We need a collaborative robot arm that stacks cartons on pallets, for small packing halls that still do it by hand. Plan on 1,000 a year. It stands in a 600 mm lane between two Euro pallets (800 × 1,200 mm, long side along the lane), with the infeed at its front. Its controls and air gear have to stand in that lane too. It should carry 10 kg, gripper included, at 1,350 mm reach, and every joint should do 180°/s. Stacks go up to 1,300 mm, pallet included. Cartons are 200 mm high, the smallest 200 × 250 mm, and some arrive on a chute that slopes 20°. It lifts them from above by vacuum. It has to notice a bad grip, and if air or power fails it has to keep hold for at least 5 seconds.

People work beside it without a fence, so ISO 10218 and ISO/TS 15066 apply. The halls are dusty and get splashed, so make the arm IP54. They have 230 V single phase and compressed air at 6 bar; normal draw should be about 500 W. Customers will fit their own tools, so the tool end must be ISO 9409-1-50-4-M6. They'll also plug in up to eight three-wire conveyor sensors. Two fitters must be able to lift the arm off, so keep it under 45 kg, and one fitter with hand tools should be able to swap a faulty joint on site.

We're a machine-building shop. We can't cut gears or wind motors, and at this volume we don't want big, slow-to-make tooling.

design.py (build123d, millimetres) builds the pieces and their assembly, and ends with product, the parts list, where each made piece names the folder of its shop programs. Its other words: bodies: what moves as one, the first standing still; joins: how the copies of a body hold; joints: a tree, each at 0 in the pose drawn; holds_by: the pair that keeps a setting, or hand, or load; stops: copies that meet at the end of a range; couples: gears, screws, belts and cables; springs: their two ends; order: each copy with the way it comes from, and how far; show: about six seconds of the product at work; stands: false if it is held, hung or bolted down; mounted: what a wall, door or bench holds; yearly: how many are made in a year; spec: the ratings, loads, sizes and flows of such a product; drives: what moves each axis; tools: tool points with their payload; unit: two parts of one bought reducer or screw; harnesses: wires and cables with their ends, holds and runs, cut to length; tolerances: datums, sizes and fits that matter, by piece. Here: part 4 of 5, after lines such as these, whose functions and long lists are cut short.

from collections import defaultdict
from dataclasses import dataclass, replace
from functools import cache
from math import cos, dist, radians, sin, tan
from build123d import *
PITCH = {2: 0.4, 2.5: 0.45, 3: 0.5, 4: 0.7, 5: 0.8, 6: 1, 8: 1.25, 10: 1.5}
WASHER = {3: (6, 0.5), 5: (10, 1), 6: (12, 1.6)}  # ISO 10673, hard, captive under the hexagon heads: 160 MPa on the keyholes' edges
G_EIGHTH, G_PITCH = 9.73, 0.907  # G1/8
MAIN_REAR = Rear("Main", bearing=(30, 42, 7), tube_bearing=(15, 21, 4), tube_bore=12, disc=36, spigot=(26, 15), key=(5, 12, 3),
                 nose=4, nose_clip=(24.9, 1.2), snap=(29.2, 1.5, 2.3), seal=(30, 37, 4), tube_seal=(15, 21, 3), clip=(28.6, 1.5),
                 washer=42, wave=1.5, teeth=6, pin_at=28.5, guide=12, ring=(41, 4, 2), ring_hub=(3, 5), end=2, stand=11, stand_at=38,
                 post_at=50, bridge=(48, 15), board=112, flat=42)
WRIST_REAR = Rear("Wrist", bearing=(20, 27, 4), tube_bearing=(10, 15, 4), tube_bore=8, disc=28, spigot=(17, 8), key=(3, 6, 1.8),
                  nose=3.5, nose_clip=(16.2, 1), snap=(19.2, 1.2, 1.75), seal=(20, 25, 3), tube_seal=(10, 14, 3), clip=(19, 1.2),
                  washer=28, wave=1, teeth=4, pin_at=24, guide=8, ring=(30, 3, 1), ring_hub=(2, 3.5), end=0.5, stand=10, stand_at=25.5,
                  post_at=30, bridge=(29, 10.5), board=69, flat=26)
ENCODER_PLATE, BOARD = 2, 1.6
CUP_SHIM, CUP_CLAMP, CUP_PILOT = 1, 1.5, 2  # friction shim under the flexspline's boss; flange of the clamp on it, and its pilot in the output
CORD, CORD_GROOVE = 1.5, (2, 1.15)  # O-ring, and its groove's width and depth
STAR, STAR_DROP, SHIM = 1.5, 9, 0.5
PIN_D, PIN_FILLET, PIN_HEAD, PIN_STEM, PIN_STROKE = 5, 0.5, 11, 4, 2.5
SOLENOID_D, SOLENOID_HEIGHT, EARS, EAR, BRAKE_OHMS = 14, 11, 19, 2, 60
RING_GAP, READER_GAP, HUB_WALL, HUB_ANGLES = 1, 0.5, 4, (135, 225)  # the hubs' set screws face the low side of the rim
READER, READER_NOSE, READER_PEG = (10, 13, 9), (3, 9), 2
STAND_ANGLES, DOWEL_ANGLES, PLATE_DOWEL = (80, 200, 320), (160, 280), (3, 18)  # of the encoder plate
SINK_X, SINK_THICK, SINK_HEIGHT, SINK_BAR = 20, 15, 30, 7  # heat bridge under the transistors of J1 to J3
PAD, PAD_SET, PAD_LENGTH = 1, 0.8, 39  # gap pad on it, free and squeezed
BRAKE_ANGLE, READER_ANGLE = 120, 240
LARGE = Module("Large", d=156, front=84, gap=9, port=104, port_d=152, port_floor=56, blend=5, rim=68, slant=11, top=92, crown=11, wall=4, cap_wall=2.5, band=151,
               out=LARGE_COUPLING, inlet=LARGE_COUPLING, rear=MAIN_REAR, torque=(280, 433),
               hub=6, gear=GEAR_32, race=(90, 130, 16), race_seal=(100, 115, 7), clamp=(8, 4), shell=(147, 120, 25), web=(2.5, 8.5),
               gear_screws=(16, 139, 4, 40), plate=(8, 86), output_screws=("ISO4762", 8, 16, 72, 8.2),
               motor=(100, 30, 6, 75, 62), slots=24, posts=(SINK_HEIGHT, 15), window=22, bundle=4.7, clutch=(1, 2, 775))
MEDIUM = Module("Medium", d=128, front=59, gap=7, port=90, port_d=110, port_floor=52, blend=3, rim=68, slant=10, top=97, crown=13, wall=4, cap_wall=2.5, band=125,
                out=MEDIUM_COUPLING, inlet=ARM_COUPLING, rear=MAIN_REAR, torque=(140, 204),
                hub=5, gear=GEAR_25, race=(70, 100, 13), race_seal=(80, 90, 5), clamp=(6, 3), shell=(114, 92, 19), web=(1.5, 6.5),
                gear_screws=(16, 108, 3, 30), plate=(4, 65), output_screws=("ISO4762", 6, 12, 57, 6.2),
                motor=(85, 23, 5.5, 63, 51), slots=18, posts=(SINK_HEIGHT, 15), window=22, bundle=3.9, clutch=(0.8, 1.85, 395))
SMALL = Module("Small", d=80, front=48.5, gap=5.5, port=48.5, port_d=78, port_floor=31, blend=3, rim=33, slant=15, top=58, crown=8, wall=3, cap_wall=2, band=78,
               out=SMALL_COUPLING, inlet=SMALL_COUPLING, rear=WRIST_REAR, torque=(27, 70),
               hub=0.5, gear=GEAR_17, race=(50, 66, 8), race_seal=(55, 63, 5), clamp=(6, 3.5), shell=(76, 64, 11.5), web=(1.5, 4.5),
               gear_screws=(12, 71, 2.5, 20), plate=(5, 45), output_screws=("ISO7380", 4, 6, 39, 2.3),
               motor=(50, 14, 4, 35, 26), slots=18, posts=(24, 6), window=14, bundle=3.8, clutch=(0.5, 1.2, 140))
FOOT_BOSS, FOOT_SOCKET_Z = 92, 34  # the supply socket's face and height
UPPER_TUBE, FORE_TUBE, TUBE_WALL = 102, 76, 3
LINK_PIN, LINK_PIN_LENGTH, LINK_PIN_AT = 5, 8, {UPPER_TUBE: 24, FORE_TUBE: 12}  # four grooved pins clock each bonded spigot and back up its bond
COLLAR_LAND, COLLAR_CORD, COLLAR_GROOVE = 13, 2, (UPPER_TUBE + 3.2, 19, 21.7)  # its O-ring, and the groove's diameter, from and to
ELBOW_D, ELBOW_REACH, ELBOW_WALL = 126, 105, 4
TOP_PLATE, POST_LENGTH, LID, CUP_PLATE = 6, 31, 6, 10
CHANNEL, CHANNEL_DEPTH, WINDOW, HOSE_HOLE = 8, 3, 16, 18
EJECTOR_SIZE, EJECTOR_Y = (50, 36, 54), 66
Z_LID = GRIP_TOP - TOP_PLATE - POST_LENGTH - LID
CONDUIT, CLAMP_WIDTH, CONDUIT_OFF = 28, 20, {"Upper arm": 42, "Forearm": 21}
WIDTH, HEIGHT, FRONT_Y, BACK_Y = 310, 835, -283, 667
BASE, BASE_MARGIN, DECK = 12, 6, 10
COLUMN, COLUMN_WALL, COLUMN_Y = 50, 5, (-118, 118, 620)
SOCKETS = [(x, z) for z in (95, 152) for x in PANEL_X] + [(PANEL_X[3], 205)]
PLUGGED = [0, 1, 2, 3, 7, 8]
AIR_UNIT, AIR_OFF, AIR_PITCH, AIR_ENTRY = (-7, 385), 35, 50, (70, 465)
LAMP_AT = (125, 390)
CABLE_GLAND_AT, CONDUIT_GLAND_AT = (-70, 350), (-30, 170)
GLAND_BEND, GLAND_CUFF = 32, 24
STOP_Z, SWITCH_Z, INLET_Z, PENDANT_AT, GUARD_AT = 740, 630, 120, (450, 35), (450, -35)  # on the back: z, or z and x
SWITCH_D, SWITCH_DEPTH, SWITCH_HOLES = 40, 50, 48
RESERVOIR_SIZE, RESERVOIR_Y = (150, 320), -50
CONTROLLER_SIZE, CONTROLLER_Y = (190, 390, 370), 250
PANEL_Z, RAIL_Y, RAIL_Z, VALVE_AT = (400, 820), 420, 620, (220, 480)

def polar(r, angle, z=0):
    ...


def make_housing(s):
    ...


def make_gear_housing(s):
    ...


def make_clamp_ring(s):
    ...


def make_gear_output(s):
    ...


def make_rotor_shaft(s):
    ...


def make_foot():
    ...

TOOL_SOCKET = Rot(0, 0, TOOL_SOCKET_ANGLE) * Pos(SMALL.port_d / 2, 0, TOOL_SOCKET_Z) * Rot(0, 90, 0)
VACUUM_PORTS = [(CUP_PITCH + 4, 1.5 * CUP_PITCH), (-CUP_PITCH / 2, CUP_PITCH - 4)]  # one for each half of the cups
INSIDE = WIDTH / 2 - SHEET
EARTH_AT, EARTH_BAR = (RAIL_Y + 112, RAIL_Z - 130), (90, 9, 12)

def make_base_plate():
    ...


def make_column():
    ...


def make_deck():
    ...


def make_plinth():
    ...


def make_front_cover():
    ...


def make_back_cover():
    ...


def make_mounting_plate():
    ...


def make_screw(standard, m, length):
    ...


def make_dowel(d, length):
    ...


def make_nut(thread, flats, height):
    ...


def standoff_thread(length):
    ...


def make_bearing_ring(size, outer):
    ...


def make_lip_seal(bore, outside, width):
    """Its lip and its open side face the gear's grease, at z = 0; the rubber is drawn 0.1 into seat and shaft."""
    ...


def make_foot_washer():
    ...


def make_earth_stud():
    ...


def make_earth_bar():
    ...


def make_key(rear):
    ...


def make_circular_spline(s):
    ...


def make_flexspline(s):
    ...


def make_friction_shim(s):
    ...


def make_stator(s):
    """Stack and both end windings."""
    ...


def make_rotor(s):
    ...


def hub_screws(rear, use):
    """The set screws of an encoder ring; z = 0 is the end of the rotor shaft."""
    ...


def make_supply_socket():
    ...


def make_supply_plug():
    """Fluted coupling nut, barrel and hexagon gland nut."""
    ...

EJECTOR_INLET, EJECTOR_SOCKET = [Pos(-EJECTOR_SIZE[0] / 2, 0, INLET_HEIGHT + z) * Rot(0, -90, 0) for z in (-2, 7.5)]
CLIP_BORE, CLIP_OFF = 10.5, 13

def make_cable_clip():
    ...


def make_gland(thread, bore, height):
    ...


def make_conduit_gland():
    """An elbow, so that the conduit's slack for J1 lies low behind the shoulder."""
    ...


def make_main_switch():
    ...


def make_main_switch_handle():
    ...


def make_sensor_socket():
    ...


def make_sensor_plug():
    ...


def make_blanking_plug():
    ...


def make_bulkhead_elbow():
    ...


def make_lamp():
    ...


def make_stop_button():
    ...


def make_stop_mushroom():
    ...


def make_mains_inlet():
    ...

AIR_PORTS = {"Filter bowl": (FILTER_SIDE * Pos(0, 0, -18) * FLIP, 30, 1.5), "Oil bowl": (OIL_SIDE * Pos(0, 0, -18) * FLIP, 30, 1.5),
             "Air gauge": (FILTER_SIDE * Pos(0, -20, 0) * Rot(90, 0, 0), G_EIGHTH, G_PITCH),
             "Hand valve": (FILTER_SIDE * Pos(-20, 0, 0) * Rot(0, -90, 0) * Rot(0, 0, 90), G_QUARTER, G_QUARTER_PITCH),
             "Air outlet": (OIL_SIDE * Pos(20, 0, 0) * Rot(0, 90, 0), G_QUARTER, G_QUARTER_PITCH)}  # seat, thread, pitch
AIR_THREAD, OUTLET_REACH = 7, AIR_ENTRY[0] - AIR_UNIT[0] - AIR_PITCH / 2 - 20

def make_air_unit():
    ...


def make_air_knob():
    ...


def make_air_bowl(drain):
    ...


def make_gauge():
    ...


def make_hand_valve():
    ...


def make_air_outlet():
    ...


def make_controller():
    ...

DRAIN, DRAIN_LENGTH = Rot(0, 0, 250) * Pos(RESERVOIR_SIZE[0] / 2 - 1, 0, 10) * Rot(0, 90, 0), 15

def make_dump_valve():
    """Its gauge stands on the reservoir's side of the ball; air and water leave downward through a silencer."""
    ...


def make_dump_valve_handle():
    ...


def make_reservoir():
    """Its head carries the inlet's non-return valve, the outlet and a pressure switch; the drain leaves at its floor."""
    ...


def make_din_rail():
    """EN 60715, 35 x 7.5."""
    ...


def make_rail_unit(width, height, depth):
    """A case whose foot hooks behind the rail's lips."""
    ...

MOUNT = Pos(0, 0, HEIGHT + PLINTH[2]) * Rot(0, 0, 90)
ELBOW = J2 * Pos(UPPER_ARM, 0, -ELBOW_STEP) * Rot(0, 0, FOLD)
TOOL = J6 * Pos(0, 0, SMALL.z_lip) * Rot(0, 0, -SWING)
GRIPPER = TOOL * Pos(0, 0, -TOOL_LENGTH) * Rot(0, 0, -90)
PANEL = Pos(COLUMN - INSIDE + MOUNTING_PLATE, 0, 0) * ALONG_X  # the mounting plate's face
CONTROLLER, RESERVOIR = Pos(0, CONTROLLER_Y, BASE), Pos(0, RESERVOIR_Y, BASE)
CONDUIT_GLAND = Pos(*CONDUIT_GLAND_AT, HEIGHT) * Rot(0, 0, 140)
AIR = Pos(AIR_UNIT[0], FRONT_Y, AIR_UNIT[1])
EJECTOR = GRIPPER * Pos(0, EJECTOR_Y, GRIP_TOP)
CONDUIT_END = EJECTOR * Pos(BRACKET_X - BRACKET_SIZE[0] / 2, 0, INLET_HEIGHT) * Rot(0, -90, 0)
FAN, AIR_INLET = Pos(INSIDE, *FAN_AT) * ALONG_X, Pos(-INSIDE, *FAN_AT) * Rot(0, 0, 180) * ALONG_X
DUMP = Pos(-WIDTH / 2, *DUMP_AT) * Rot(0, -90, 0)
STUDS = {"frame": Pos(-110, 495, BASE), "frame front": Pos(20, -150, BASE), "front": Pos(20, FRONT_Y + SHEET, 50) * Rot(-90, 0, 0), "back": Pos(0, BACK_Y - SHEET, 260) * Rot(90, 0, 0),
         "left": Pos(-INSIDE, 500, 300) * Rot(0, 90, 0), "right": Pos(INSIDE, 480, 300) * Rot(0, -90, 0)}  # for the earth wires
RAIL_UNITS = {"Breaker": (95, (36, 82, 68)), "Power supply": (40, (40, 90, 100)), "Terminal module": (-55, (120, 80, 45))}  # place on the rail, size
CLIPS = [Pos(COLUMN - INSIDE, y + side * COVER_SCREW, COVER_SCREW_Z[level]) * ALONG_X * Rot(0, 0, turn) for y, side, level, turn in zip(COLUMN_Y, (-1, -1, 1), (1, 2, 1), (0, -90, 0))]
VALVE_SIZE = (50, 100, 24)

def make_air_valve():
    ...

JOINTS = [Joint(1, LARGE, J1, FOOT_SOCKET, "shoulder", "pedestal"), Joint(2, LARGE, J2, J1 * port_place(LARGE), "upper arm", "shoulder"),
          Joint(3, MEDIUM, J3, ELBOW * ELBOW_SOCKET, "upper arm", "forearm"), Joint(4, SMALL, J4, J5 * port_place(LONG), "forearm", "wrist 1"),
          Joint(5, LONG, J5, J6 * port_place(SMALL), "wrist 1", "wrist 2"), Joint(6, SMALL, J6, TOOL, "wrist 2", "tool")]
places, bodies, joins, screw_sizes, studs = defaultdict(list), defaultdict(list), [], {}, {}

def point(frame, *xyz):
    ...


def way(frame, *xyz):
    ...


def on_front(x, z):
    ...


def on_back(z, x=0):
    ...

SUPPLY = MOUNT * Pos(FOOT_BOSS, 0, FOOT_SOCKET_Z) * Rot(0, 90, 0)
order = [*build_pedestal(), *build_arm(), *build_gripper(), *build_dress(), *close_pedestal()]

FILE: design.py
# ================================================================ wiring; inside the covers
# 230 V, 10 A: inlet -> main switch on the back -> breaker -> controller and 24 V supply; earth to the bar, and from there to the frame and to each cover.
# 48 V, 10 A at work, 30 A for a second: controller, behind its 12 A electronic fuse and stop relay -> arm cable -> foot socket -> drive boards J1 to J4 in a chain, in AWG16 or more.
# Each wrist board passes it on through a slow 5 A fuse, in AWG20, as far as the tool board's 10 A plug. Each brake lead and the tool board have a 1 A fuse.
# CAN runs beside it as a twisted pair, screened in the arm cable.
# Each drive board: a three-phase bridge for its motor (25 A at J1 and J2, 14 A at J3, 2.5 A at the wrist, at rated torque), a switch for its brake, and 3.3 V and a serial bus for both encoder rings' read head.
# 24 V, 2.5 A: supply -> terminal module, with a fuse for each way -> air valve, pressure switch, ejector, lamp, fan and nine sensor sockets.
# Stops, two channels each: the button on the back, the pendant's button and enabling switch, and, by the safety socket, the cell's buttons outside the arm's sweep and its guard or scanner.
# The drives slow the arm; half a second later the stop relay cuts the 48 V, and the brakes fall in.
# Air, 5 bar: air unit -> bulkhead -> reservoir -> bistable valve -> hose in the conduit -> ejector -> non-return valves -> two vacuum circuits of nine cups. The lubricator runs dry.
# The cups are open, and the vacuum switches close at -60 kPa: one uncovered cup passes all that its ejector draws at -15 kPa, so both close only with all 18 cups on the carton.
# The arm lifts only then, and stops if one opens. Only a pulse to the ejector's release valve lets a carton go. Without power the valve stays as it was;
# without air the reservoir feeds the ejector for 7 s (10 l from 5 to 3 bar), in which its pressure switch has the carton set down.
# Drain: floor of the reservoir -> dump valve outside the cabinet, whose gauge shows what is stored. It blows the condensate off; for a lock-out it is locked open, with the hand valve shut.
BRAKE_NETS = ["+48V_BRAKE", "BRAKE"]
ENCODER_NETS = ["+3V3", "GND", "SCK", "MISO", "CS_MOTOR", "CS_OUTPUT"]
TOOL_NETS = ["+12V_TOOL", "GND", "OUT1", "OUT2", "IN1", "IN2", "IN3", "IN4"]
STOP_NETS, ENABLE_NETS, CELL_NETS, GUARD_NETS, PENDANT_STOP_NETS = [[f"{use}_{pin}" for pin in ("A1", "A2", "B1", "B2")] for use in ("STOP", "ENABLE", "CELL_STOP", "GUARD", "PENDANT_STOP")]
PENDANT_NETS = ["PENDANT_24V", "PENDANT_0V", "TX+", "TX-", "RX+", "RX-", *PENDANT_STOP_NETS, *ENABLE_NETS]
EJECTOR_NETS = ["+24V", "0V", "RELEASE", "VACUUM1", "VACUUM2"]
COLOURS = ["red", "black", "yellow", "green", "white", "blue", "grey", "brown"]
TOOL_BOARD_SOCKETS = [(-12.5, 6, 270), (-3.5, 8, 270), (9, -11, 60)]  # x, y, and the way that each faces
BUS = [("AWG14 PTFE flex", 10), ("AWG14 PTFE flex", 8), ("AWG16 PTFE flex", 5), ("AWG16 PTFE flex", 3), ("AWG20 silicone", 2.2), ("AWG20 silicone", 1.3),
       ("AWG20 silicone", 0.4)]  # wire and amps, into J1 to J6 and the tool
PHASES = {"Large": ("AWG10 PTFE", 25.3), "Medium": ("AWG14 PTFE", 14.1), "Small": ("AWG22 silicone", 2.5)}
FREE_LENGTHS = {
    "Foot": [26, 52, 55], "Bus 1": [106, 110, 187], "Bus 2": [49, 187], "Bus 3": [570], "Bus 4": [625, 151], "Bus 5": [43, 110], "Bus 6": [22, 110], "Bus 7": [90, 110, 65],
    "Tool socket": [26], "Mains": [330, 190, 150, 70, 110, 260, 75, 115, 240, 190], "24 V": [95], "Valve": [125], "Pressure switch": [600], "Fan": [680], "Lamp": [260],
    "Stop": [515], "Modbus": [365], "Pendant": [300], "Pendant lead": [555], "Safety": [310], "Safety lead": [570], "Arm cable": [415, 265],
    "Sensors": [405, 415, 450, 490, 360, 370, 405, 450, 400, 520, 340], "Sensor lead 1": [175], "Sensor lead 3": [190], "Sensor lead 4": [155], "Sensor lead 8": [195],
    "Sensor lead 9": [290], "Air supply": [545], "Air to the cabinet": [37], "Air to the reservoir": [270], "Air to the valve": [285],
    "Air to the gripper": [375, 435, 160, 1070, 368, 760, 770, 40, 43], "Vacuum 1": [180], "Vacuum 2": [225], "Earth, frame": [550], "Earth, left panel": [520],
    "Earth, right panel": [520], "Earth, front cover": [190], "Drain": [160],
}
harnesses = []


def board_sockets(rear):
    """x, y and facing of J1 to J7 on a drive board."""
    r = rear.board / 2
    x, y, inner = (32, 16.5, 32) if rear is MAIN_REAR else (20, 10.5, 21)
    return [(x, -y, 0), (x - 1, y, 0), (*polar(inner, 158)[:2], 338), (*polar(inner, 200)[:2], 20), (x, 0, 0),
            (*polar(r - 11.5, BRAKE_ANGLE)[:2], BRAKE_ANGLE), (*polar(r - 11.5, READER_ANGLE)[:2], READER_ANGLE)]


def harness(name, after, ends, runs, holds=None, **contents):
    """Each stretch of a run takes the next of the harness's free lengths; a dressed one is as long as its way."""
    lengths, laid = iter(FREE_LENGTHS.get(name, [])), []
    for run in (run if isinstance(run, dict) else {"via": run} for run in runs):
        laid.append({**run, "via": [item for stop in run["via"][:-1] for item in ([stop, 0 if "dressed" in run else next(lengths, 0)] if isinstance(stop, str) else [stop])] + run["via"][-1:]})
    harnesses.append({"name": name, "after": after, "ends": ends, "holds": holds or {}, "runs": laid, **contents})


def end(on, by, frame, at, out, row=None, **more):
    return {"on": on, "by": by, "at": point(frame, *at), "out": way(frame, *out), **({"row": way(frame, *row)} if row else {}), **more}


def hold(frame, at=(0, 0, 0), along=(0, 0, 1), **by):
    return {**by, "at": point(frame, *at), "along": way(frame, *along)}


def led(frame, *points):
    return [point(frame, *p) for p in points]


def dressed(*via):
    return {"via": list(via), "dressed": True}


def cores_of(nets, amps=0.1):
    return [[net, str(k + 1), str(k + 1), COLOURS[k % len(COLOURS)], amps] for k, net in enumerate(nets)]


def rail(unit, x, out):
    y, (_, height, _) = RAIL_UNITS[unit]
    return end(f"{unit}-1", "ferrule", PANEL, (RAIL_Y + y + x, RAIL_Z + out[1] * height / 2, 35), out, (1, 0, 0), pitch=3.5 if unit == "Terminal module" else 9)


def on_board(j, number, **more):
    facing = board_sockets(j.size.rear)[number - 1][2]
    return {"board": j.board, "ref": f"J{number}", "out": way(j.at, *polar(1, facing)), **more}


def tube_side(j):
    """From the board's inner terminals through grommet and cable tube, where the wires twist, to the bush in the output flange."""
    s, sockets = j.size, board_sockets(j.size.rear)
    arch = lambda k: led(j.at, (0.33 * sockets[k][0], 0.33 * sockets[k][1], s.z_board + (15 if s.rear is MAIN_REAR else 8.5)))
    return ({"tube power": on_board(j, 3), "tube CAN": on_board(j, 4, fitted_in_place=True, keyed="both CAN sockets carry the same bus")},
            {"grommet": hold(j.at, (0, 0, s.z_board + BOARD / 2), by=j.grommet), "bush": hold(j.socket, (0, 0, -s.out.lip), by=j.bush)},
            [["bush", "grommet"], dressed("grommet", *arch(2), "tube power"), dressed("grommet", *arch(3), "tube CAN")])


def port_side(j, **step):
    """From the board's outer terminals to the ties on the encoder plate, and down the wire way to where both pairs join."""
    s, (edge, y) = j.size, j.size.rear.bridge
    tied = step if s.rear is MAIN_REAR else {"after": j.plate}  # the wrist's ties go on loosely before the board, and are later drawn tight by their tails
    tie = lambda side: hold(j.at, (edge + s.bundle / 2 + 0.1, side * y, s.z_plate - ENCODER_PLATE / 2), (0, side, 1), tie=j.plate, **tied)
    return ({"port power": on_board(j, 1, **step), "port CAN": on_board(j, 2, keyed="both CAN sockets carry the same bus", **step)},
            {"fork": hold(j.at, (s.channel + 0.5, 0, 0.22 * s.inlet.pilot)), "power tie": tie(-1), "CAN tie": tie(1)},
            [dressed("fork", f"{pair} tie", f"port {pair}") for pair in ("power", "CAN")])


def bus_wires(n, power_a, can_a, power_b, can_b):
    """Two twisted pairs, red and black and blue and white."""
    (size, amps), k = BUS[n], 2 * (power_a == can_a)
    return [["+48V_OUT>+48V" if n > 3 else "+48V", f"{power_a}.1", f"{power_b}.1", f"{size} red", amps], ["GND", f"{power_a}.2", f"{power_b}.2", f"{size} black", amps],
            ["CAN_H", f"{can_a}.{k + 1}", f"{can_b}.1", "AWG26 silicone white", 0.05], ["CAN_L", f"{can_a}.{k + 2}", f"{can_b}.2", "AWG26 silicone blue", 0.05]]


def bus(n, after, first, second, link):
    """From one unit to the next: threaded through the cable tube on the bench, with tails that go into the next port before the coupling shuts."""
    harness(f"Bus {n + 1}", after, first[0] | second[0], [{**(run if isinstance(run, dict) else {"via": run}), "cover": "twisted"} for run in (link, *first[2], *second[2])],
            first[1] | second[1], wires=bus_wires(n, *first[0], *second[0]))


def wire_module(j):
    s, rear, name = j.size, j.size.rear, f"J{j.n}"
    (size, amps), top = PHASES[s.name], s.z_stack + s.motor[1] + s.motor[2]
    harness(f"{name} motor", j.board, {"stator": end(j.stator, "lead", j.at, (s.coil + 1, 0, top), (0.6, 0, 0.8), (0, 1, 0)), "drive": on_board(j, 5)},
            [dressed("stator", *led(j.at, (rear.flat + 1, 0, s.z_star), (rear.flat + (10 if rear is MAIN_REAR else 5), 0, s.z_board - 3)), "drive")],
            wires=[[phase, f"stator.{k}", f"drive.{k}", f"{size} {colour}", amps] for k, phase, colour in zip((1, 2, 3), "UVW", ("yellow", "green", "blue"))])
    for use, unit, angle, r, number, nets in (("brake", j.solenoid[0], BRAKE_ANGLE, rear.pin_at + SOLENOID_D / 2, 6, BRAKE_NETS),
                                              ("encoder", j.reader, READER_ANGLE, rear.ring[0] / 2 + READER_GAP + READER[0], 7, ENCODER_NETS)):
        side = j.at * Rot(0, 0, angle)
        harness(f"{name} {use}", j.board, {use: end(unit, "lead", side, (r, 0, s.z_plate + 3), (1, 0, 0), (0, 1, 0)), "drive": on_board(j, number)},
                [dressed(use, *led(side, *[(rear.board / 2, 0, z) for z in (s.z_plate + 7, s.z_board - 1)]), "drive")],
                wires=[[net, f"{use}.{k + 1}", f"drive.{k + 1}", f"AWG30 PTFE {COLOURS[k]}", 0.05] for k, net in enumerate(nets)])


def wire_arm():
    j1, j2, j3, j4, j5, j6 = JOINTS
    for j in JOINTS:
        wire_module(j)
    mouth = lambda j: led(j.at, (j.size.port - j.size.inlet.lip, 0, 0))
    # the socket's leads and J1's tails meet in two plug pairs, which are pushed down into the foot as J1 comes on
    plugs = lambda out, other: {pair: {"by": by, "at": point(MOUNT, 0, y, 18), "out": way(MOUNT, out, 0, 0), "row": way(MOUNT, 0, 1, 0), "mates": f"{other}.{pair}"}
                                for pair, by, y in (("power", "XT60", -25), ("CAN", "JST SM 2", 25))}
    harness("Foot", "Supply socket-1", {"socket": end("Supply socket-1", "lead", SUPPLY, (0, 0, -12), (0, 0, -1), (0, 1, 0)), **plugs(1, "Bus 1")},
            [{"via": via, "cover": "twisted"} for via in (["socket", "fork"], ["fork", "power"], ["fork", "CAN"])], {"fork": hold(MOUNT, (55, 0, FOOT_SOCKET_Z - 4), (-1, 0, 0))},
            wires=bus_wires(0, "socket", "socket", "power", "CAN"))
    bus(0, j1.grommet, (plugs(-1, "Foot"), {}, [["bush", *led(MOUNT, (-25, 5, 35), (-42, 18, 22)), "CAN"]]), tube_side(j1),
        ["bush", *led(MOUNT, (-25, -5, 35), (-42, -18, 22)), "power"])
    bus(1, j2.grommet, port_side(j1, after="@J2"), tube_side(j2), ["fork", "bush"])
    ends, holds, runs = port_side(j3, after="@J3")
    far = lambda stop: "far " + stop if isinstance(stop, str) else stop
    bus(2, "@upper arm", port_side(j2), (*[{far(k): v for k, v in stops.items()} for stops in (ends, holds)], [dressed(*map(far, run["via"])) for run in runs]),
        ["fork", *mouth(j2), *mouth(j3), "far fork"])
    bus(3, j3.grommet, tube_side(j3), port_side(j4, after="@J4"), ["bush", *led(ELBOW, (20, 0, 15), (ELBOW_REACH, 0, 0)), *mouth(j4), "fork"])
    bus(4, j4.grommet, tube_side(j4), port_side(j5, after="@J5"), ["bush", "fork"])
    bus(5, j5.grommet, tube_side(j5), port_side(j6, after="@J6"), ["bush", "fork"])
    tool = {"tool power": {"board": "Tool board-1", "ref": "J1", "out": way(TOOL, 0, -1, 0)}, "tool CAN": {"board": "Tool board-1", "ref": "J2"}}
    bus(6, j6.grommet, tube_side(j6), (tool, {}, [["bush", *led(TOOL, (9, 0, -14), (8, -13, -14), (-5, -15, -17)), "tool CAN"]]),
        ["bush", *led(TOOL, (11, 3, -13), (14, -12, -12), (-2, -20, -15), (-15, -12, -18)), "tool power"])
    harness("Tool socket", "Tool socket-1", {"socket": end("Tool socket-1", "lead", TOOL * TOOL_SOCKET, (0, 0, -10), (0, 0, -1), (0, 1, 0), pitch=0.7), "board": {"board": "Tool board-1", "ref": "J3", "fitted_in_place": True}},
            [["socket", "board"]], wires=[[net, f"socket.{k + 1}", f"board.{k + 1}", f"AWG30 PTFE {COLOURS[k]}", 0.4] for k, net in enumerate(TOOL_NETS)])


def wire_cabinet():
    floor, up, down, along = Location(), (0, 1, 0), (0, -1, 0), (1, 0, 0)

    def rear_socket(by, x, z=320):
        return end("Controller-1", by, CONTROLLER, (x, CONTROLLER_SIZE[1] / 2, z), (0, 1, 0), along)

    def clip(k):
        return hold(CLIPS[k], (CLIP_OFF, 0, CLIP_BORE / 2 + 2), (0, 1, 0), by=f"Cable clip-{k + 1}")

    def bar(x):
        return end("Earth bar-1", "ferrule", PANEL * Pos(*EARTH_AT), (x, -EARTH_BAR[1] / 2, 8), down, along, pitch=7)

    def stud(name, out=(0, 0, 1)):
        return {**end(studs[name], "ring M4", STUDS[name], (0, 0, 3), along, (0, 0, 1)), "out": list(out)}

    def pair(name, a, b, net, amps, *points):
        harness(name, "@back", {"a": a, "b": b}, [{"via": ["a", *points, "b"], "cover": "sleeve"}], wires=[[net, "a.1", "b.1", "0.5 mm2 red", amps], ["0V", "a.2", "b.2", "0.5 mm2 black", amps]])

    mains = {"inlet": end("Mains inlet-1", "screw", on_back(INLET_Z), (0, 0, -22), (0, 0, -1), along, pitch=6), "line": rail("Breaker", 0, down), "load": rail("Breaker", 0, up),
             "supply": rail("Power supply", 0, up), "controller": rear_socket("C13", -50), "earth": bar(18), "cover": stud("back"),
             "switch": end("Main switch-1", "ferrule", on_back(SWITCH_Z), (0, 0, -SWITCH_DEPTH), (0, 0, -1), along, pitch=8)}
    branches = [["inlet", "clip"], ["clip", *led(floor, (-85, 610, 345)), "controller"], ["clip", "fork"], ["fork", "earth"], ["fork", "line"],
                ["fork", *led(floor, (-50, 575, 640)), "top"], ["top", "load"], ["top", "supply"], ["clip", "cover"], ["fork", "switch"]]
    harness("Mains", "@back", mains, [{"via": via, "cover": "grey sleeve"} for via in branches],
            {"clip": clip(2), "fork": hold(floor, (-60, 560, 500), down), "top": hold(floor, (-62, 545, 725), down)},
            wires=[[net, f"{a}.{k + 2 * (a == 'switch')}", f"{b}.{k}", f"1.5 mm2 {colour} 600 V", amps]
                   for a, b, tail, amps in (("inlet", "switch", "", 4), ("switch", "line", "1", 4), ("load", "controller", "2", 3.5), ("load", "supply", "2", 0.5))
                   for k, net, colour in ((1, "L" + tail, "brown"), (2, "N" + tail, "blue"))]
            + [["PE", f"earth.{k}", pin, "1.5 mm2 green-yellow 600 V"] for k, pin in enumerate(("inlet.3", "controller.3", "supply.3", "cover.1"), 1)])
    under_plate = led(floor, (-88, 512, 400), (-105, 505, 365))
    for name, a, b, *via in (("frame", bar(-7), stud("frame", (0, -1, 0)), *led(floor, (-85, 525, 380))), ("left panel", bar(-16), stud("left"), *under_plate),
                             ("right panel", bar(-25), stud("right"), *led(floor, (-50, 470, 420), (30, 385, 470), (100, 380, 440), (125, 470, 380))),
                             ("front cover", stud("frame front", (0, -1, 0)), stud("front", (1, 0, 0)))):
        harness(f"Earth, {name}", "@back", {"a": a, "b": b}, [["a", *via, "b"]], wires=[["PE", "a.1", "b.1", "2.5 mm2 green-yellow 600 V"]])
    pair("24 V", rail("Power supply", 0, down), rail("Terminal module", 45, down), "+24V", 1.2, *led(floor, (-66, 435, 540)))
    coils = end("Air valve-1", "lead", PANEL, (VALVE_AT[0], VALVE_AT[1] + VALVE_SIZE[1] / 2, 12), up, along)
    harness("Valve", "@back", {"a": rail("Terminal module", -50, down), "b": coils}, [{"via": ["a", "b"], "cover": "sleeve"}],
            wires=[[net, f"a.{a}", f"b.{b}", f"0.5 mm2 {colour}", amps] for net, a, b, colour, amps in cores_of(["AIR_ON", "0V", "AIR_OFF"], 0.13)])
    pair("Pressure switch", rail("Terminal module", -37, down), end("Air reservoir-1", "lead", RESERVOIR, (0, 0, RESERVOIR_SIZE[1] + 60), (0, 0, 1), along), "PRESSURE", 0.01,
         *led(floor, (-10, 20, 470), (-40, 270, 490)))
    # the fan's lead has a plug, and slack to stand the panel aside
    pair("Fan", rail("Terminal module", 10, down), end("Fan-1", "JST VH 2", FAN, (0, 60, -12), up, along), "+24V", 0.13, *led(floor, (0, 260, 500), (90, 320, 510), (115, 500, 400)))
    pair("Lamp", rail("Terminal module", 54, up), end("Status lamp-1", "screw", floor, (*LAMP_AT, HEIGHT - 45), (0, 0, -1), along, pitch=8), "LAMP", 0.02)
    harness("Stop", "@back", {"button": end("Stop button-1", "screw", on_back(STOP_Z), (0, 0, -45), (0, 0, -1), along, pitch=5), "relay": rear_socket("pluggable 3.81 4", 50)},
            [{"via": ["button", *led(floor, (40, 560, 680), (50, 530, 390)), "relay"], "cover": "sleeve"}],
            wires=[[net, f"button.{k + 1}", f"relay.{k + 1}", "0.5 mm2 orange", 0.1] for k, net in enumerate(STOP_NETS)])
    harness("Modbus", "@back", {"a": rear_socket("RJ45", 0), "b": {**rail("Terminal module", -20, down), "by": "RJ45"}}, [["a", *led(floor, (0, 510, 370), (-20, 450, 425), (-60, 360, 470)), "b"]],
            cables=[{"kind": "Cat5e patch cable", "d": 5, "from": "a", "to": "b", "amps": 0.1}])
    # the pendant and the cell's safeguards stand outside the arm's sweep, at the far ends of their leads; the safety socket's back is sealed with silicone once wired
    for name, at, nets, kind, d, inner, outer, length in (("Pendant", PENDANT_AT, PENDANT_NETS, "14x0.25 black screened twisted-pair cable", 8, "D-sub 15", "M23 17", 68),
                                                          ("Safety", GUARD_AT, CELL_NETS + GUARD_NETS, "8x0.25 yellow screened cable", 6, "pluggable 3.81 8", "M12 8", 38)):
        socket, seat, cable = f"{name} socket-1", on_back(*at), [{"kind": kind, "d": d, "from": "a", "to": "b", "cores": cores_of(nets)}]
        harness(name, "@back", {"a": rear_socket(inner, at[1], 260), "b": end(socket, "solder", seat, (0, 0, -12), (0, 0, -1), along, pitch=1.3)}, [["a", "b"]], cables=cable)
        harness(f"{name} lead", f"{name} plug-1", {"a": end(socket, outer, seat, (0, 0, length), (0, 0, 1), drawn=f"{name} plug-1"),
                                                   "b": {"by": "open", "at": [at[1], BACK_Y + 260, d / 2 + 1], "out": [0, -1, 0]}}, [["a", "b"]], cables=cable)
    harness("Arm cable", "Supply plug-1", {"controller": end("Controller-1", "M23 6", CONTROLLER, (0, CABLE_GLAND_AT[1] - CONTROLLER_Y, CONTROLLER_SIZE[2]), (0, 0, 1), fitted_in_place=True),
                                           "foot": end("Supply socket-1", "M23 6", SUPPLY, (0, 0, 68), (0, 0, 1), drawn="Supply plug-1")},
            [["controller", "gland", *led(floor, (0.7 * CABLE_GLAND_AT[0], CABLE_GLAND_AT[1] - 45, HEIGHT + 78)), "foot"]], {"gland": hold(floor, (*CABLE_GLAND_AT, HEIGHT + 4), by="Cable gland-1")},
            cables=[{"kind": "2x2.5 + 2x0.25 black hybrid cable, its data pair twisted and screened", "d": 9, "from": "controller", "to": "foot",
                     "cores": [["+48V", "1", "1", "red 2.5 mm2", 10], ["GND", "2", "2", "black 2.5 mm2", 10], ["CAN_H", "3", "3", "white 0.25 mm2", 0.05], ["CAN_L", "4", "4", "blue 0.25 mm2", 0.05]]}])

    # nine sensor sockets, their backs sealed with silicone once wired, and the leads that run from five of them to the conveyors
    sockets = {f"socket {k + 1}": end(f"Sensor socket-{k + 1}", "solder", on_front(*p), (0, 0, -12), (0, 0, -1), along, pitch=3.5) for k, p in enumerate(SOCKETS)}
    cores = lambda k: (("+24V", "brown"), ("0V", "blue"), (f"SENSOR{k + 1}", "black"))
    harness("Sensors", "@front", {**sockets, "module": rail("Terminal module", -8, up)},
            [*[[name, "low"] for name in sockets], {"via": ["low", *led(floor, (COLUMN - INSIDE + 9, COLUMN_Y[0] + 30, 720)), "high", "module"], "cover": "spiral"}],
            {"low": clip(0), "high": clip(1)},
            wires=[[net, f"{name}.{n + 1}", f"module.{3 * k + n + 1}", f"AWG24 {colour}", 0.05] for k, name in enumerate(sockets) for n, (net, colour) in enumerate(cores(k))])
    for k, colour, x, y in ((0, "grey", -170, -420), (2, "black", -60, -430), (3, "black", 175, -375), (7, "black", 110, -400), (8, "black", 75, -480)):
        plug = end(f"Sensor socket-{k + 1}", "M12 3", on_front(*SOCKETS[k]), (0, 0, 38), (0, 0, 1), drawn=f"Sensor plug-{PLUGGED.index(k) + 1}")
        harness(f"Sensor lead {k + 1}", plug["drawn"], {"plug": plug, "conveyor": {"by": "open", "at": [x, y, 3], "out": [SOCKETS[k][0] - x, FRONT_Y - 60 - y, 0]}}, [["plug", "conveyor"]],
                cables=[{"kind": f"3x0.25 {colour} sensor cable", "d": 4.5, "from": "plug", "to": "conveyor", "cores": [[net, str(n + 1), str(n + 1), c, 0.05] for n, (net, c) in enumerate(cores(k))]}])


def lay_hoses():
    floor = Location()

    def hose(name, after, a, b, runs, kind="black PU hose 8x5.5", d=8):
        harness(name, after, {"a": a, "b": b}, runs, cables=[{"kind": kind, "d": d, "from": "a", "to": "b"}])

    valve = lambda side: end("Air valve-1", "fitting", PANEL, (VALVE_AT[0] + side * VALVE_SIZE[0] / 2, VALVE_AT[1] - 30, 12), (side, 0, 0))
    entry, outlet = on_front(*AIR_ENTRY), AIR * AIR_PORTS["Air outlet"][0]
    hose("Air to the cabinet", "@air unit", end("Air outlet-1", "fitting", outlet, (-14, 0, OUTLET_REACH), (-1, 0, 0)), end("Bulkhead elbow-1", "fitting", entry, (0, -29, AIR_OFF), (0, -1, 0)), [["a", "b"]])
    vessel = lambda side: end("Air reservoir-1", "fitting", RESERVOIR, (0, 30 * side, RESERVOIR_SIZE[1] + 15), (0, side, 0))
    hose("Air to the reservoir", "@front", end("Bulkhead elbow-1", "fitting", entry, (0, 0, -18), (0, 0, -1)), vessel(-1), [["a", "b"]])
    hose("Air to the valve", "Air reservoir-1", vessel(1), valve(-1), [["a", "b"]])
    hose("Drain", "@front", end("Air reservoir-1", "fitting", RESERVOIR * DRAIN, (0, 0, DRAIN_LENGTH), (0, 0, 1)), end("Dump valve-1", "fitting", DUMP, (0, 0, -18), (0, 0, -1)), [["a", "b"]])
    hose("Air supply", "@front", end("Hand valve-1", "fitting", AIR * AIR_PORTS["Hand valve"][0], (0, 0, 46), (0, 0, 1)), {"by": "open", "at": [-260, -120, 5], "out": [0, -1, 0]}, [["a", "b"]])
    holds = {f"{link} {k + 1}": hold(place, by=f"{link} conduit holder-{k + 1}") for link in ("Upper arm", "Forearm") for k, place in enumerate(places[f"{link} conduit holder"])}
    holds |= {"gland": hold(CONDUIT_GLAND, (GLAND_BEND + GLAND_CUFF / 2, 0, 10 + GLAND_BEND), (1, 0, 0), by="Conduit gland-1"),
              "bracket": hold(CONDUIT_END, (0, 0, GLAND_CUFF - 10), (0, 0, -1), by="Conduit fitting-1")}
    conduit = ["gland", *led(floor, *SHOULDER_LOOP), "Upper arm 1", "Upper arm 2", *led(floor, *ELBOW_LOOP),
               *led(places["Forearm conduit guide"][0], (0, 0, -25), (0, 0, 25)), "Forearm 1", *led(GRIPPER, *WRIST_LOOP), "bracket"]
    ends = {"a": valve(1), "b": end("Ejector-1", "fitting", EJECTOR * EJECTOR_INLET, (0, 0, 6), (0, 0, 1)), "module": rail("Terminal module", 27, (0, -1, 0)),
            "ejector": end("Ejector-1", "JST PA 5", EJECTOR * EJECTOR_SOCKET, (0, 0, 1), (0, 0, 1), (0, 1, 0))}
    harness("Air to the gripper", "Forearm conduit holder-1", ends,
            [["a", "fork"], ["module", *led(floor, (-20, 380, 520), (10, 260, 620)), "fork"], ["fork", *led(CONDUIT_GLAND, (0, 0, 5), (8, 0, 32)), "gland"],
             {"via": conduit, "cover": "conduit 20"}, ["bracket", "b"], ["bracket", "ejector"]], {**holds, "fork": hold(CONDUIT_GLAND, (0, 0, -80))},
            cables=[{"kind": "black PU hose 8x5.5", "d": 8, "from": "a", "to": "b"},
                    {"kind": "5x0.25 black robot cable", "d": 4.5, "from": "module", "to": "ejector", "cores": cores_of(EJECTOR_NETS)}])
    for k, y, loop in ((0, 8, [(45, 74, 30), (72, 68, -5), (48, 61, -48)]), (1, -8, [(42, 48, 28), (62, 36, 0), (35, 37, -22), (-2, 37, -24)])):
        hose(f"Vacuum {k + 1}", f"Vacuum fitting-{k + 1}", end("Ejector-1", "fitting", EJECTOR, (15, y, EJECTOR_SIZE[2] + 8), (0, 0, 1), after="@manifold"),
             end(f"Vacuum fitting-{k + 1}", "fitting", GRIPPER, (*VACUUM_PORTS[k], Z_LID + LID + 19), (0, 0, 1)), [["a", *led(GRIPPER, *loop), "b"]], kind="white PU hose 6x4", d=6)


SHOULDER_LOOP = [(-150, 300, 885), (-130, 430, 910), (10, 460, 940), (130, 300, 980), (185, 80, 1050)]
ELBOW_LOOP = [(50, -425, 1455), (-40, -420, 1450), (-105, -490, 1425)]
WRIST_LOOP = [(-165, 150, 130), (-250, 110, 30), (-320, 80, -30), (-250, 66, -75), (-140, 66, -42)]
wire_arm()
wire_cabinet()
lay_hoses()

# ================================================================ pieces
ORANGE, WHITE, SILVER = "#ee8a2b paint", "#e6e8e6 paint", "anodised aluminium"
CAST, BAR, STEEL = "aluminium A356", "aluminium 6061-T6", "mild steel S235"
pieces = {name: {"bought": "{} M{}x{}".format(*size)} for name, size in screw_sizes.items()}


def made(name, material, finish, **more):
    pieces[name] = {"folder": name.lower().replace(" ", "_"), "material": material, "finish": finish, **more}


def bought(name, sold_as, material, finish, grams, *threads, **more):
    pieces[name] = {"bought": sold_as, "material": material, "finish": finish, "grams": grams, **({"threads": list(threads)} if threads else {}), **more}


def thread(d, z0, z1, male=False, pitch=0, at=Location()):
    return {"male": male, "d": d, "pitch": pitch or PITCH[d], "from": point(at, 0, 0, z0), "to": point(at, 0, 0, z1)}


for name, (standard, m, length) in screw_sizes.items():
    if standard == "ISO10644":
        bought(name, f"hexagon head screw M{m} x {length}, 8.8, with captive washer, ISO 10644", "steel", "blackened steel", round(m * m * (length + 2.5 * m) / 165, 1),
               thread(m, 0, WASHER[m][1] - length, True))

for s, gear_grams, race_grams, motor_torque, motor_grams in ((LARGE, (445, 178, 267), 750, 4.3, (950, 310)), (MEDIUM, (210, 84, 126), 350, 2.4, (460, 190)),
                                                             (SMALL, (75, 30, 45), 80, 0.42, (112, 49))):
    made(f"{s.name} housing", CAST, ORANGE)
    made(f"{s.name} cap", "PC-ABS", "black plastic")
    made(f"{s.name} cap gasket", "foam", "black rubber")  # closed-cell EPDM
    made(f"{s.name} port gasket", "foam", "black rubber")
    made(f"{s.name} sliding ring", "acetal (POM)", "black plastic", flexible=True)
    made(f"{s.name} band", "rubber NBR", "black rubber")
    made(f"{s.name} output flange", "aluminium 7075-T6", "black anodised aluminium")
    made(f"{s.name} cable tube", "stainless steel 304", "stainless steel")
    made(f"{s.name} rotor shaft", "alloy steel 42CrMo4", "bright steel")
    made(f"{s.name} bearing plate", BAR, "aluminium")
    made(f"{s.name} gear housing", "aluminium 7075-T6", "aluminium")
    made(f"{s.name} gear output", "alloy steel 42CrMo4", "bright steel")
    made(f"{s.name} clamp ring", "alloy steel 42CrMo4" if s is SMALL else "steel C45", "blackened steel")
    made(f"{s.name} flexspline clamp", "alloy steel 42CrMo4", "bright steel")
    gear = f"strain wave reducer, high-torque cup component set {s.gear.frame}, keyed bore {s.rear.spigot[0]}, 100 to 1, peak {s.torque[1]} N m"
    for name, grams in zip(("circular spline", "flexspline", "wave generator"), gear_grams):
        bought(f"{s.name} {name}", gear, "alloy steel", "bright steel", grams)
    bought(f"{s.name} friction shim", f"diamond-coated friction shim for the boss of a size {s.gear.frame} cup, {CUP_SHIM} thick", "spring steel", "nickel", round(s.gear.boss[0] ** 2 / 240))
    for half, share in (("inner", 0.45), ("outer", 0.55)):
        bought(f"{s.name} output bearing {half} ring", "crossed roller bearing {} x {} x {}, preloaded".format(*s.race), "bearing steel", "ground steel", round(share * race_grams))
    bought(f"{s.name} output seal", "rotary shaft lip seal {} x {} x {}, NBR".format(*s.race_seal), "rubber NBR", "black rubber", round(s.race_seal[0] * s.race_seal[2] / 25))
    motor = f"frameless servo motor {s.motor[0]} x {s.motor[1]}, bore {s.motor[4]}, 48 V, {motor_torque} N m, 3000 rpm"  # 0.17 N m for each ampere
    bought(f"{s.name} stator", motor, "laminated silicon steel", "copper", motor_grams[0])
    bought(f"{s.name} rotor", motor, "steel ring with neodymium magnets", "nickel", motor_grams[1])
    bought(f"{s.name} cable bush", f"silicone cable bush {s.rear.tube_bore} x {s.bundle}", "silicone", "white rubber", 0.6)
    bought(f"{s.name} grommet", f"strain relief grommet for a {s.rear.tube_bore} mm hole, 1.6 mm panel, bore {s.bundle}", "rubber", "black rubber", 0.6)
    bought(f"{s.name} O-ring", f"O-ring {s.plate[1]} x {CORD}, NBR 70", "rubber NBR", "black rubber", round(s.plate[1] / 140, 1))
    bought(f"{s.name} brake washer", "disc spring washer {} x {} x {}, free height {}, {} N as fitted".format(s.rear.washer, s.rear.bearing[0] + 0.3, *s.clutch),
           "spring steel", "bright steel", 6 if s.rear is MAIN_REAR else 1.4, flexible=True)
for r, scale_g in ((MAIN_REAR, 4), (WRIST_REAR, 1)):
    shaft = r.bearing[0]
    made(f"{r.name} tube flange", BAR, "aluminium")
    made(f"{r.name} bearing retainer", "steel DC01", "zinc steel")
    made(f"{r.name} brake star", "spring steel", "blackened steel")
    made(f"{r.name} encoder plate", "aluminium 5052-H32", "aluminium")
    made(f"{r.name} drive board", "FR4", "green")
    for use, size, grams in (("rotor", r.bearing, 3 * scale_g), ("tube", r.tube_bearing, 1 + scale_g / 4)):
        for half in ("inner", "outer"):
            bought(f"{r.name} {use} bearing {half} ring", "thin section ball bearing {} x {} x {}, shielded".format(*size), "bearing steel", "ground steel", grams)
    bought(f"{r.name} key", "parallel key DIN 6885 A {0} x {0} x {1}".format(*r.key), "steel C45", "bright steel", round(0.007 * r.key[0] ** 2 * r.key[1], 1))
    bought(f"{r.name} circlip", f"shaft circlip DIN 471 {shaft} x {r.clip[1]}", "spring steel", "blackened spring steel", 0.7 + 0.6 * scale_g, flexible=True)
    bought(f"{r.name} nose circlip", f"shaft circlip DIN 471 {r.spigot[0]} x {r.nose_clip[1]}", "spring steel", "blackened spring steel", 0.4 + 0.4 * scale_g, flexible=True)
    bought(f"{r.name} snap ring", f"shaft snap ring without lugs, SW {shaft} x {r.snap[1]}", "spring steel", "blackened spring steel", 0.5 + scale_g / 2, flexible=True)
    bought(f"{r.name} shim", f"shim ring DIN 988 {shaft} x {r.washer} x {SHIM}", "spring steel", "bright steel", 0.7 + scale_g / 2)
    bought(f"{r.name} preload washer", f"wave spring washer for a {r.bearing[1]} mm bearing bore, 60 N", "spring steel", "bright steel", 0.25 + scale_g / 16, flexible=True)
    encoder = f"dual magnetic ring encoder {r.ring[0]} with screwed hubs, absolute, 17 and 19 bit, 3.3 V"
    bought(f"{r.name} read head", encoder, "plastic", "black plastic", 3)
    for use in ("motor", "output"):
        bought(f"{r.name} {use} encoder ring", encoder, "aluminium", "black", 3 + 3 * scale_g, *[thread(r.ring_hub[0], 0, -HUB_WALL, at=p) for p in hub_screws(r, use).places])
    bought(f"{r.name} brake bush", f"headed drill bush DIN 172 A {PIN_D} x {r.guide}, hardened and ground", "hardened steel", "ground steel", round(0.9 + r.guide / 4, 1))
    for use, size in (("shaft", r.seal), ("tube", r.tube_seal)):
        bought(f"{r.name} {use} seal", "rotary shaft lip seal {} x {} x {}, NBR".format(*size), "rubber NBR", "black rubber", size[0] / 10)
for length in sorted({length for s in (LARGE, MEDIUM, SMALL) for length in (s.rear.stand, *s.posts)}):
    bought(f"Standoff M3x{length}", f"male-female hexagon standoff M3 x {length} + 6", "brass", "nickel", 0.2 * length, thread(3, 0, -6, True), thread(3, length, length - standoff_thread(length)))
made("Long wrist housing", CAST, ORANGE)
made("Heat bridge", BAR, "aluminium")
bought("Gap pad", f"insulating thermal gap pad {SINK_THICK} x {PAD_LENGTH} x {PAD}, 5 W/mK, adhesive on one side", "silicone", "grey rubber", 1.8)
made("Brake pin", "alloy steel 42CrMo4", "bright steel", threads=[thread(2.5, 0, 3, True)])
made("Brake spring", "spring steel", "bright steel")
# the board pulls the pin with the full 48 V for 0.1 s (38 W, 910 ampere turns) against 0.74 N of spring, and then holds it by pulsing at 20% (1.5 W)
bought("Brake solenoid", f"pull solenoid 14 x 11, {BRAKE_OHMS} ohm, stroke 2.5, 4 N on a 48 V pulse, 2 W lasting", "steel", "zinc steel", 9)
bought("Brake plunger", pieces["Brake solenoid"]["bought"], "steel", "bright steel", 2, thread(2.5, -1, 4))

made("Foot", CAST, "black paint")
made("Upper arm tube", BAR, "#9a9c9e anodised aluminium")
made("Elbow", CAST, ORANGE)
for name in ("Forearm tube", "Forearm flange"):
    made(name, BAR, ORANGE)
for name in ("Shoulder collar", "Elbow collar"):
    made(name, BAR, "polished aluminium")
for name in ("Shoulder end flange", "Elbow end flange", "Tool ring", "Tool flange", "Gripper adapter", "Gripper stem", "Top plate", "Gripper post", "Manifold lid", "Cup plate", "Conduit bracket"):
    made(name, BAR, SILVER)
for name in ("Side guard", "Corner guard"):
    made(name, "aluminium 5052-H32", WHITE)
made("Front rail", "aluminium 5052-H32", SILVER)
made("Manifold gasket", "rubber NBR", "black rubber")
made("Tool board", "FR4", "green")
for name in ("Base plate", "Column", "Deck"):
    made(name, STEEL, WHITE)
for name in ("Front cover", "Back cover", "Left panel", "Right panel"):
    made(name, "steel DC01", WHITE)
made("Plinth", STEEL, "nickel")
made("Mounting plate", STEEL, "zinc steel")

pieces.update({"Tool dowel": {"bought": "ISO2338 6x12"}, "Foot dowel": {"bought": "ISO2338 8x24"}, "Foot washer": {"bought": "ISO7089 M10"},
               "Encoder dowel": {"bought": "ISO2338 {}x{}".format(*PLATE_DOWEL)}, "Nut M4": {"bought": "ISO4032 M4"}, "Nut M5": {"bought": "ISO4032 M5"}})
for name, finish in (("Upper arm pin", "stainless steel"), ("Forearm pin", ORANGE)):  # those of the forearm are touched in with its paint
    bought(name, f"grooved pin ISO 8744 {LINK_PIN} x {LINK_PIN_LENGTH}", "stainless steel", finish, 1.2)
bought("Collar O-ring", f"O-ring {UPPER_TUBE} x {COLLAR_CORD}, NBR 70", "rubber NBR", "black rubber", 1.3)
bought("Board spacer", "nylon spacer sleeve 2.7 x 5 x 5", "nylon", "white plastic", 0.08)
bought("Tool socket", "M8 panel socket, 8 pins, 30 V, 1.5 A, with leads", "brass", "nickel", 5, thread(8, 0, -9, True, 1), thread(8, 2, 9, True, 1))
bought("Tool socket cap", "knurled M8 dust cap", "aluminium", "aluminium", 1.5, thread(8, 2.5, 9, pitch=1))
bought("Supply socket", "M23 panel socket, 6 pins, 28 A, M20 thread", "brass", "nickel", 45, thread(20, 0, -12, True, 1.5), thread(23, 4, 18, True, 1))
bought("Supply plug", "M23 cable plug, 6 pins, 28 A", "zinc alloy", "nickel", 110, thread(23, 7, 18, pitch=1))
bought("Suction cup", "bellows suction cup 32 mm, 2.5 folds, silicone, G1/8 male with an open 3.5 mm bore, 24 N", "silicone rubber", "#2f5f9e rubber", 14, thread(G_EIGHTH, 0, 7, True, G_PITCH))
bought("Vacuum fitting", "push-in pneumatic fitting G1/8, 6 mm tube, straight, 10 bar", "brass", "nickel", 14, thread(G_EIGHTH, 0, -5.5, True, G_PITCH))
bought("Hose grommet", f"rubber grommet for a {HOSE_HOLE} mm hole, {TOP_PLATE} mm panel", "rubber", "black rubber", 1.5)
bought("Ejector", "twin compact vacuum ejector with non-return valves, two vacuum switches set to -60 kPa, release valve, filters and silencer, 24 V 2 W, 5 bar, -85 kPa, 2 x 60 l/min",
       "aluminium", "#2e2e2e paint", 260)
for link, tube, kind in (("Upper arm", UPPER_TUBE, "holder"), ("Forearm", FORE_TUBE, "holder"), ("Forearm", FORE_TUBE, "guide")):
    clamp = f"T-bolt band clamp {tube} mm with a {kind} for {CONDUIT} mm conduit"
    bought(f"{link} {kind} clamp", clamp, "stainless steel", "stainless steel", 0.8 * tube, flexible=True)
    bought(f"{link} conduit {kind}", clamp, "PA6", "black plastic", 12)
for d, pitch in ((16, 1), (20, 1.5), (22, 1), (25, 1.5), (32, 1.5)):
    bought(f"Lock nut M{d}", f"panel lock nut M{d} x {pitch}", "brass", "nickel", d / 4, thread(d, 0, 3, pitch=pitch))
bought("Sensor socket", "GX16 aviation panel socket, 3 pins, 125 V, 5 A", "zinc alloy", "nickel", 12, thread(16, 9, -12, True, 1))
bought("Sensor plug", "GX16 aviation plug, 3 contacts, 5 A", "zinc alloy", "nickel", 23, thread(16, 3, 9, pitch=1))
bought("Blanking plug", "threaded blanking plug M16", "PA6", "black plastic", 3, thread(16, 0, -8, True, 1))
bought("Bulkhead elbow", "push-in bulkhead elbow, 8 mm tube, M16, 10 bar", "PBT", "black plastic", 30, thread(16, 0, -18, True, 1))
bought("Cable gland", "cable gland M20, long thread, for 9 mm cable", "PA6", "black plastic", 10, thread(20, 0, -DECK - 7, True, 1.5))
bought("Conduit gland", "elbow conduit gland M32, long thread, for 28 mm conduit", "PA6", "black plastic", 35, thread(32, 0, -DECK - 7, True, 1.5))
bought("Conduit fitting", "straight conduit gland M25, long thread, for 28 mm conduit", "PA6", "black plastic", 14, thread(25, 0, -15, True, 1.5))
bought("Pendant socket", "M23 panel socket, 17 pins, 7 A, M20 thread", "brass", "nickel", 45, thread(20, 0, -12, True, 1.5), thread(23, 4, 18, True, 1))
bought("Pendant plug", "M23 cable plug, 17 pins, 7 A", "zinc alloy", "nickel", 110, thread(23, 7, 18, pitch=1))
bought("Safety socket", "GX16 aviation panel socket, 8 pins, 125 V, 4 A", "zinc alloy", "nickel", 12, thread(16, 9, -12, True, 1))
bought("Safety plug", "GX16 aviation plug, 8 contacts, 4 A", "zinc alloy", "nickel", 23, thread(16, 3, 9, pitch=1))
bought("Main switch", "rotary main switch, 2 poles, 230 V 20 A, lockable, for panels", "PA6", "yellow plastic", 110)
bought("Main switch handle", pieces["Main switch"]["bought"], "PA6", "red plastic", 20)
bought("Air reservoir", "air reservoir 5 l, 10 bar, with non-return inlet, drain port and 24 V pressure switch", "aluminium", "aluminium", 2100)
bought("Dump valve", "lockable bulkhead ball valve M16 with pressure gauge and silencer, 8 mm tube, 10 bar", "brass", "nickel", 150, thread(16, 0, -18, True, 1))
bought("Dump valve handle", pieces["Dump valve"]["bought"], "PA6", "red plastic", 5)
bought("Status lamp", "LED signal lamp 22 mm, green, 24 V, 0.5 W", "PC", "#35e08a plastic", 20, thread(22, 0, -20, True, 1))
bought("Stop button", "emergency stop button 22 mm, 40 mm head, twist release, 2 NC, 24 V 3 A", "PA6", "yellow plastic", 45, thread(22, 0, -12, True, 1))
bought("Stop mushroom", pieces["Stop button"]["bought"], "PA6", "red plastic", 12)
bought("Mains inlet", "round mains inlet, 2 poles and earth, 250 V, 16 A, IP65 with its plug in", "PA6", "black plastic", 25, thread(20, 0, -12, True, 1.5))
bought("Earth stud", "earthing weld stud M4 with flange, nut and toothed washer", "steel", "bright steel", 4)
bought("Earth bar", "earth terminal bar, 8 ways, 63 A", "brass", "brass", 70)
bought("Cable clip", "P-clip 10 mm for an M5 screw", "PA6", "black plastic", 1.2)
bought("DIN rail", "top-hat rail EN 60715 35 x 7.5, 280 long", "steel", "zinc steel", 95)
bought("Breaker", "circuit breaker, 2 poles, C10, 230 V, for DIN rail", "PA6", "light grey plastic", 220)
bought("Power supply", "DIN rail power supply 230 V to 24 V, 60 W", "PC", "dark grey plastic", 330)
bought("Terminal module", "DIN rail input and output module, 24 V, 12 in, 4 out, each supply and output fused at 0.5 A, Modbus", "PA6", "green plastic", 250)
bought("Air valve", "double solenoid valve 3/2, bistable, 8 mm push-in ports, 24 V 3 W, 8 bar", "aluminium", "aluminium", 280)
bought("Controller", "robot controller, 230 V, with 48 V 1500 W drive supply, 12 A electronic fuse, braking chopper, CAN and a delayed two-channel stop relay with pendant and guard inputs",
       "steel", "dark grey paint", 15000)
bought("Fan", "fan 120 x 25, 24 V 3 W", "PBT", "black plastic", 160)
bought("Fan filter", "louvred filter guard for a 120 mm fan, with mat and seal, IP54", "ABS", "dark grey plastic", 60)
bought("Air unit", "filter regulator and lubricator G1/4, 10 bar", "aluminium", "#b9b9b4 paint", 420, *[thread(d, 0, -AIR_THREAD - 2, pitch=p, at=seat) for seat, d, p in AIR_PORTS.values()])
bought("Air unit knob", pieces["Air unit"]["bought"], "POM", "grey plastic", 15)  # it turns to set the pressure and locks when pushed in, as it is here
for name, sold_as, material, finish, grams in (("Filter bowl", "filter bowl with guard and drain", "aluminium", "#a9aaa4 paint", 60),
                                               ("Oil bowl", "lubricator bowl with guard", "aluminium", "#a9aaa4 paint", 55), ("Air gauge", "pressure gauge 40 mm, G1/8", "steel", "chrome", 50),
                                               ("Hand valve", "shut-off hand valve G1/4, 8 mm tube", "PBT", "#2a8fd0 plastic", 35),
                                               ("Air outlet", "long push-in elbow G1/4, 8 mm tube", "PBT", "dark grey plastic", 20)):
    bought(name, f"{sold_as}, 10 bar", material, finish, grams, thread(AIR_PORTS[name][1], 0, -AIR_THREAD, True, AIR_PORTS[name][2]))


def copies(piece, shape=None):
    shape = shape or make_screw(*screw_sizes[piece])
    return [place * shape for place in places[piece]]


if __name__ == "__main__":
    assembly = Compound(children=[
        *copies("Base plate", make_base_plate()),  # Base plate
        *copies("Deck", make_deck()),  # Deck
        *copies("Column", make_column()),  # Column
        *copies("Plinth", make_plinth()),  # Plinth
        *copies("Foot dowel", make_dowel(8, 24)),  # Foot dowel
        *copies("Earth stud", make_earth_stud()),  # Earth stud
        *copies("Mounting plate", make_mounting_plate()),  # Mounting plate
        *copies("DIN rail", make_din_rail()),  # DIN rail
        *copies("Breaker", make_rail_unit(*RAIL_UNITS["Breaker"][1])),  # Breaker
        *copies("Power supply", make_rail_unit(*RAIL_UNITS["Power supply"][1])),  # Power supply
        *copies("Terminal module", make_rail_unit(*RAIL_UNITS["Terminal module"][1])),  # Terminal module
        *copies("Earth bar", make_earth_bar()),  # Earth bar
        *copies("Air valve", make_air_valve()),  # Air valve
        *copies("Cable clip", make_cable_clip()),  # Cable clip
        *copies("Controller", make_controller()),  # Controller
        *copies("Status lamp", make_lamp()),  # Status lamp
        *copies("Lock nut M22", make_nut(22, 26, 3)),  # Lock nut M22
        *copies("Cable gland", make_gland(20, 9, 24)),  # Cable gland
        *copies("Lock nut M20", make_nut(20, 24, 3)),  # Lock nut M20
        *copies("Conduit gland", make_conduit_gland()),  # Conduit gland
        *copies("Lock nut M32", make_nut(32, 36, 3)),  # Lock nut M32
        *copies("Air unit", make_air_unit()),  # Air unit
        *copies("Air unit knob", make_air_knob()),  # Air unit knob
        *copies("Filter bowl", make_air_bowl(drain=True)),  # Filter bowl
        *copies("Oil bowl", make_air_bowl(drain=False)),  # Oil bowl
        *copies("Air gauge", make_gauge()),  # Air gauge
        *copies("Hand valve", make_hand_valve()),  # Hand valve
        *copies("Air outlet", make_air_outlet()),  # Air outlet
        *copies("Front cover", make_front_cover()),  # Front cover
        *copies("Sensor socket", make_sensor_socket()),  # Sensor socket
        *copies("Lock nut M16", make_nut(16, 20, 3)),  # Lock nut M16
        *copies("Blanking plug", make_blanking_plug()),  # Blanking plug
        *copies("Bulkhead elbow", make_bulkhead_elbow()),  # Bulkhead elbow
        *copies("Nut M5", make_nut(5, 8, 4.7)),  # Nut M5
        *copies("Back cover", make_back_cover()),  # Back cover
        *copies("Mains inlet", make_mains_inlet()),  # Mains inlet
        *copies("Pendant socket", make_supply_socket()),  # Pendant socket
        *copies("Pendant plug", make_supply_plug()),  # Pendant plug
        *copies("Safety socket", make_sensor_socket()),  # Safety socket
        *copies("Safety plug", make_sensor_plug()),  # Safety plug
        *copies("Main switch", make_main_switch()),  # Main switch
        *copies("Main switch handle", make_main_switch_handle()),  # Main switch handle
        *copies("Air reservoir", make_reservoir()),  # Air reservoir
        *copies("Dump valve", make_dump_valve()),  # Dump valve
        *copies("Dump valve handle", make_dump_valve_handle()),  # Dump valve handle
        *copies("Stop button", make_stop_button()),  # Stop button
        *copies("Stop mushroom", make_stop_mushroom()),  # Stop mushroom
        *copies("Sensor plug", make_sensor_plug()),  # Sensor plug
        *copies("Foot", make_foot()),  # Foot
        *copies("Foot washer", make_foot_washer()),  # Foot washer
        *copies("Supply socket", make_supply_socket()),  # Supply socket
        *copies("Supply plug", make_supply_plug()),  # Supply plug
        *copies("Large housing", make_housing(LARGE)),  # Large housing
        *copies("Large stator", make_stator(LARGE)),  # Large stator
        *copies("Large rotor", make_rotor(LARGE)),  # Large rotor
        *copies("Large rotor shaft", make_rotor_shaft(LARGE)),  # Large rotor shaft
        *copies("Main key", make_key(MAIN_REAR)),  # Main key
        *copies("Main rotor bearing inner ring", make_bearing_ring(MAIN_REAR.bearing, outer=False)),  # Main rotor bearing inner ring
        *copies("Main rotor bearing outer ring", make_bearing_ring(MAIN_REAR.bearing, outer=True)),  # Main rotor bearing outer ring
        *copies("Main tube bearing inner ring", make_bearing_ring(MAIN_REAR.tube_bearing, outer=False)),  # Main tube bearing inner ring
        *copies("Main tube bearing outer ring", make_bearing_ring(MAIN_REAR.tube_bearing, outer=True)),  # Main tube bearing outer ring
        *copies("Large gear housing", make_gear_housing(LARGE)),  # Large gear housing
        *copies("Large gear output", make_gear_output(LARGE)),  # Large gear output
        *copies("Large output bearing inner ring", make_bearing_ring(LARGE.race, outer=False)),  # Large output bearing inner ring
        *copies("Large output bearing outer ring", make_bearing_ring(LARGE.race, outer=True)),  # Large output bearing outer ring
        *copies("Large clamp ring", make_clamp_ring(LARGE)),  # Large clamp ring
        *copies("Large output seal", make_lip_seal(*LARGE.race_seal)),  # Large output seal
        *copies("Large circular spline", make_circular_spline(LARGE)),  # Large circular spline
        *copies("Large flexspline", make_flexspline(LARGE)),  # Large flexspline
        *copies("Large friction shim", make_friction_shim(LARGE)),  # Large friction shim
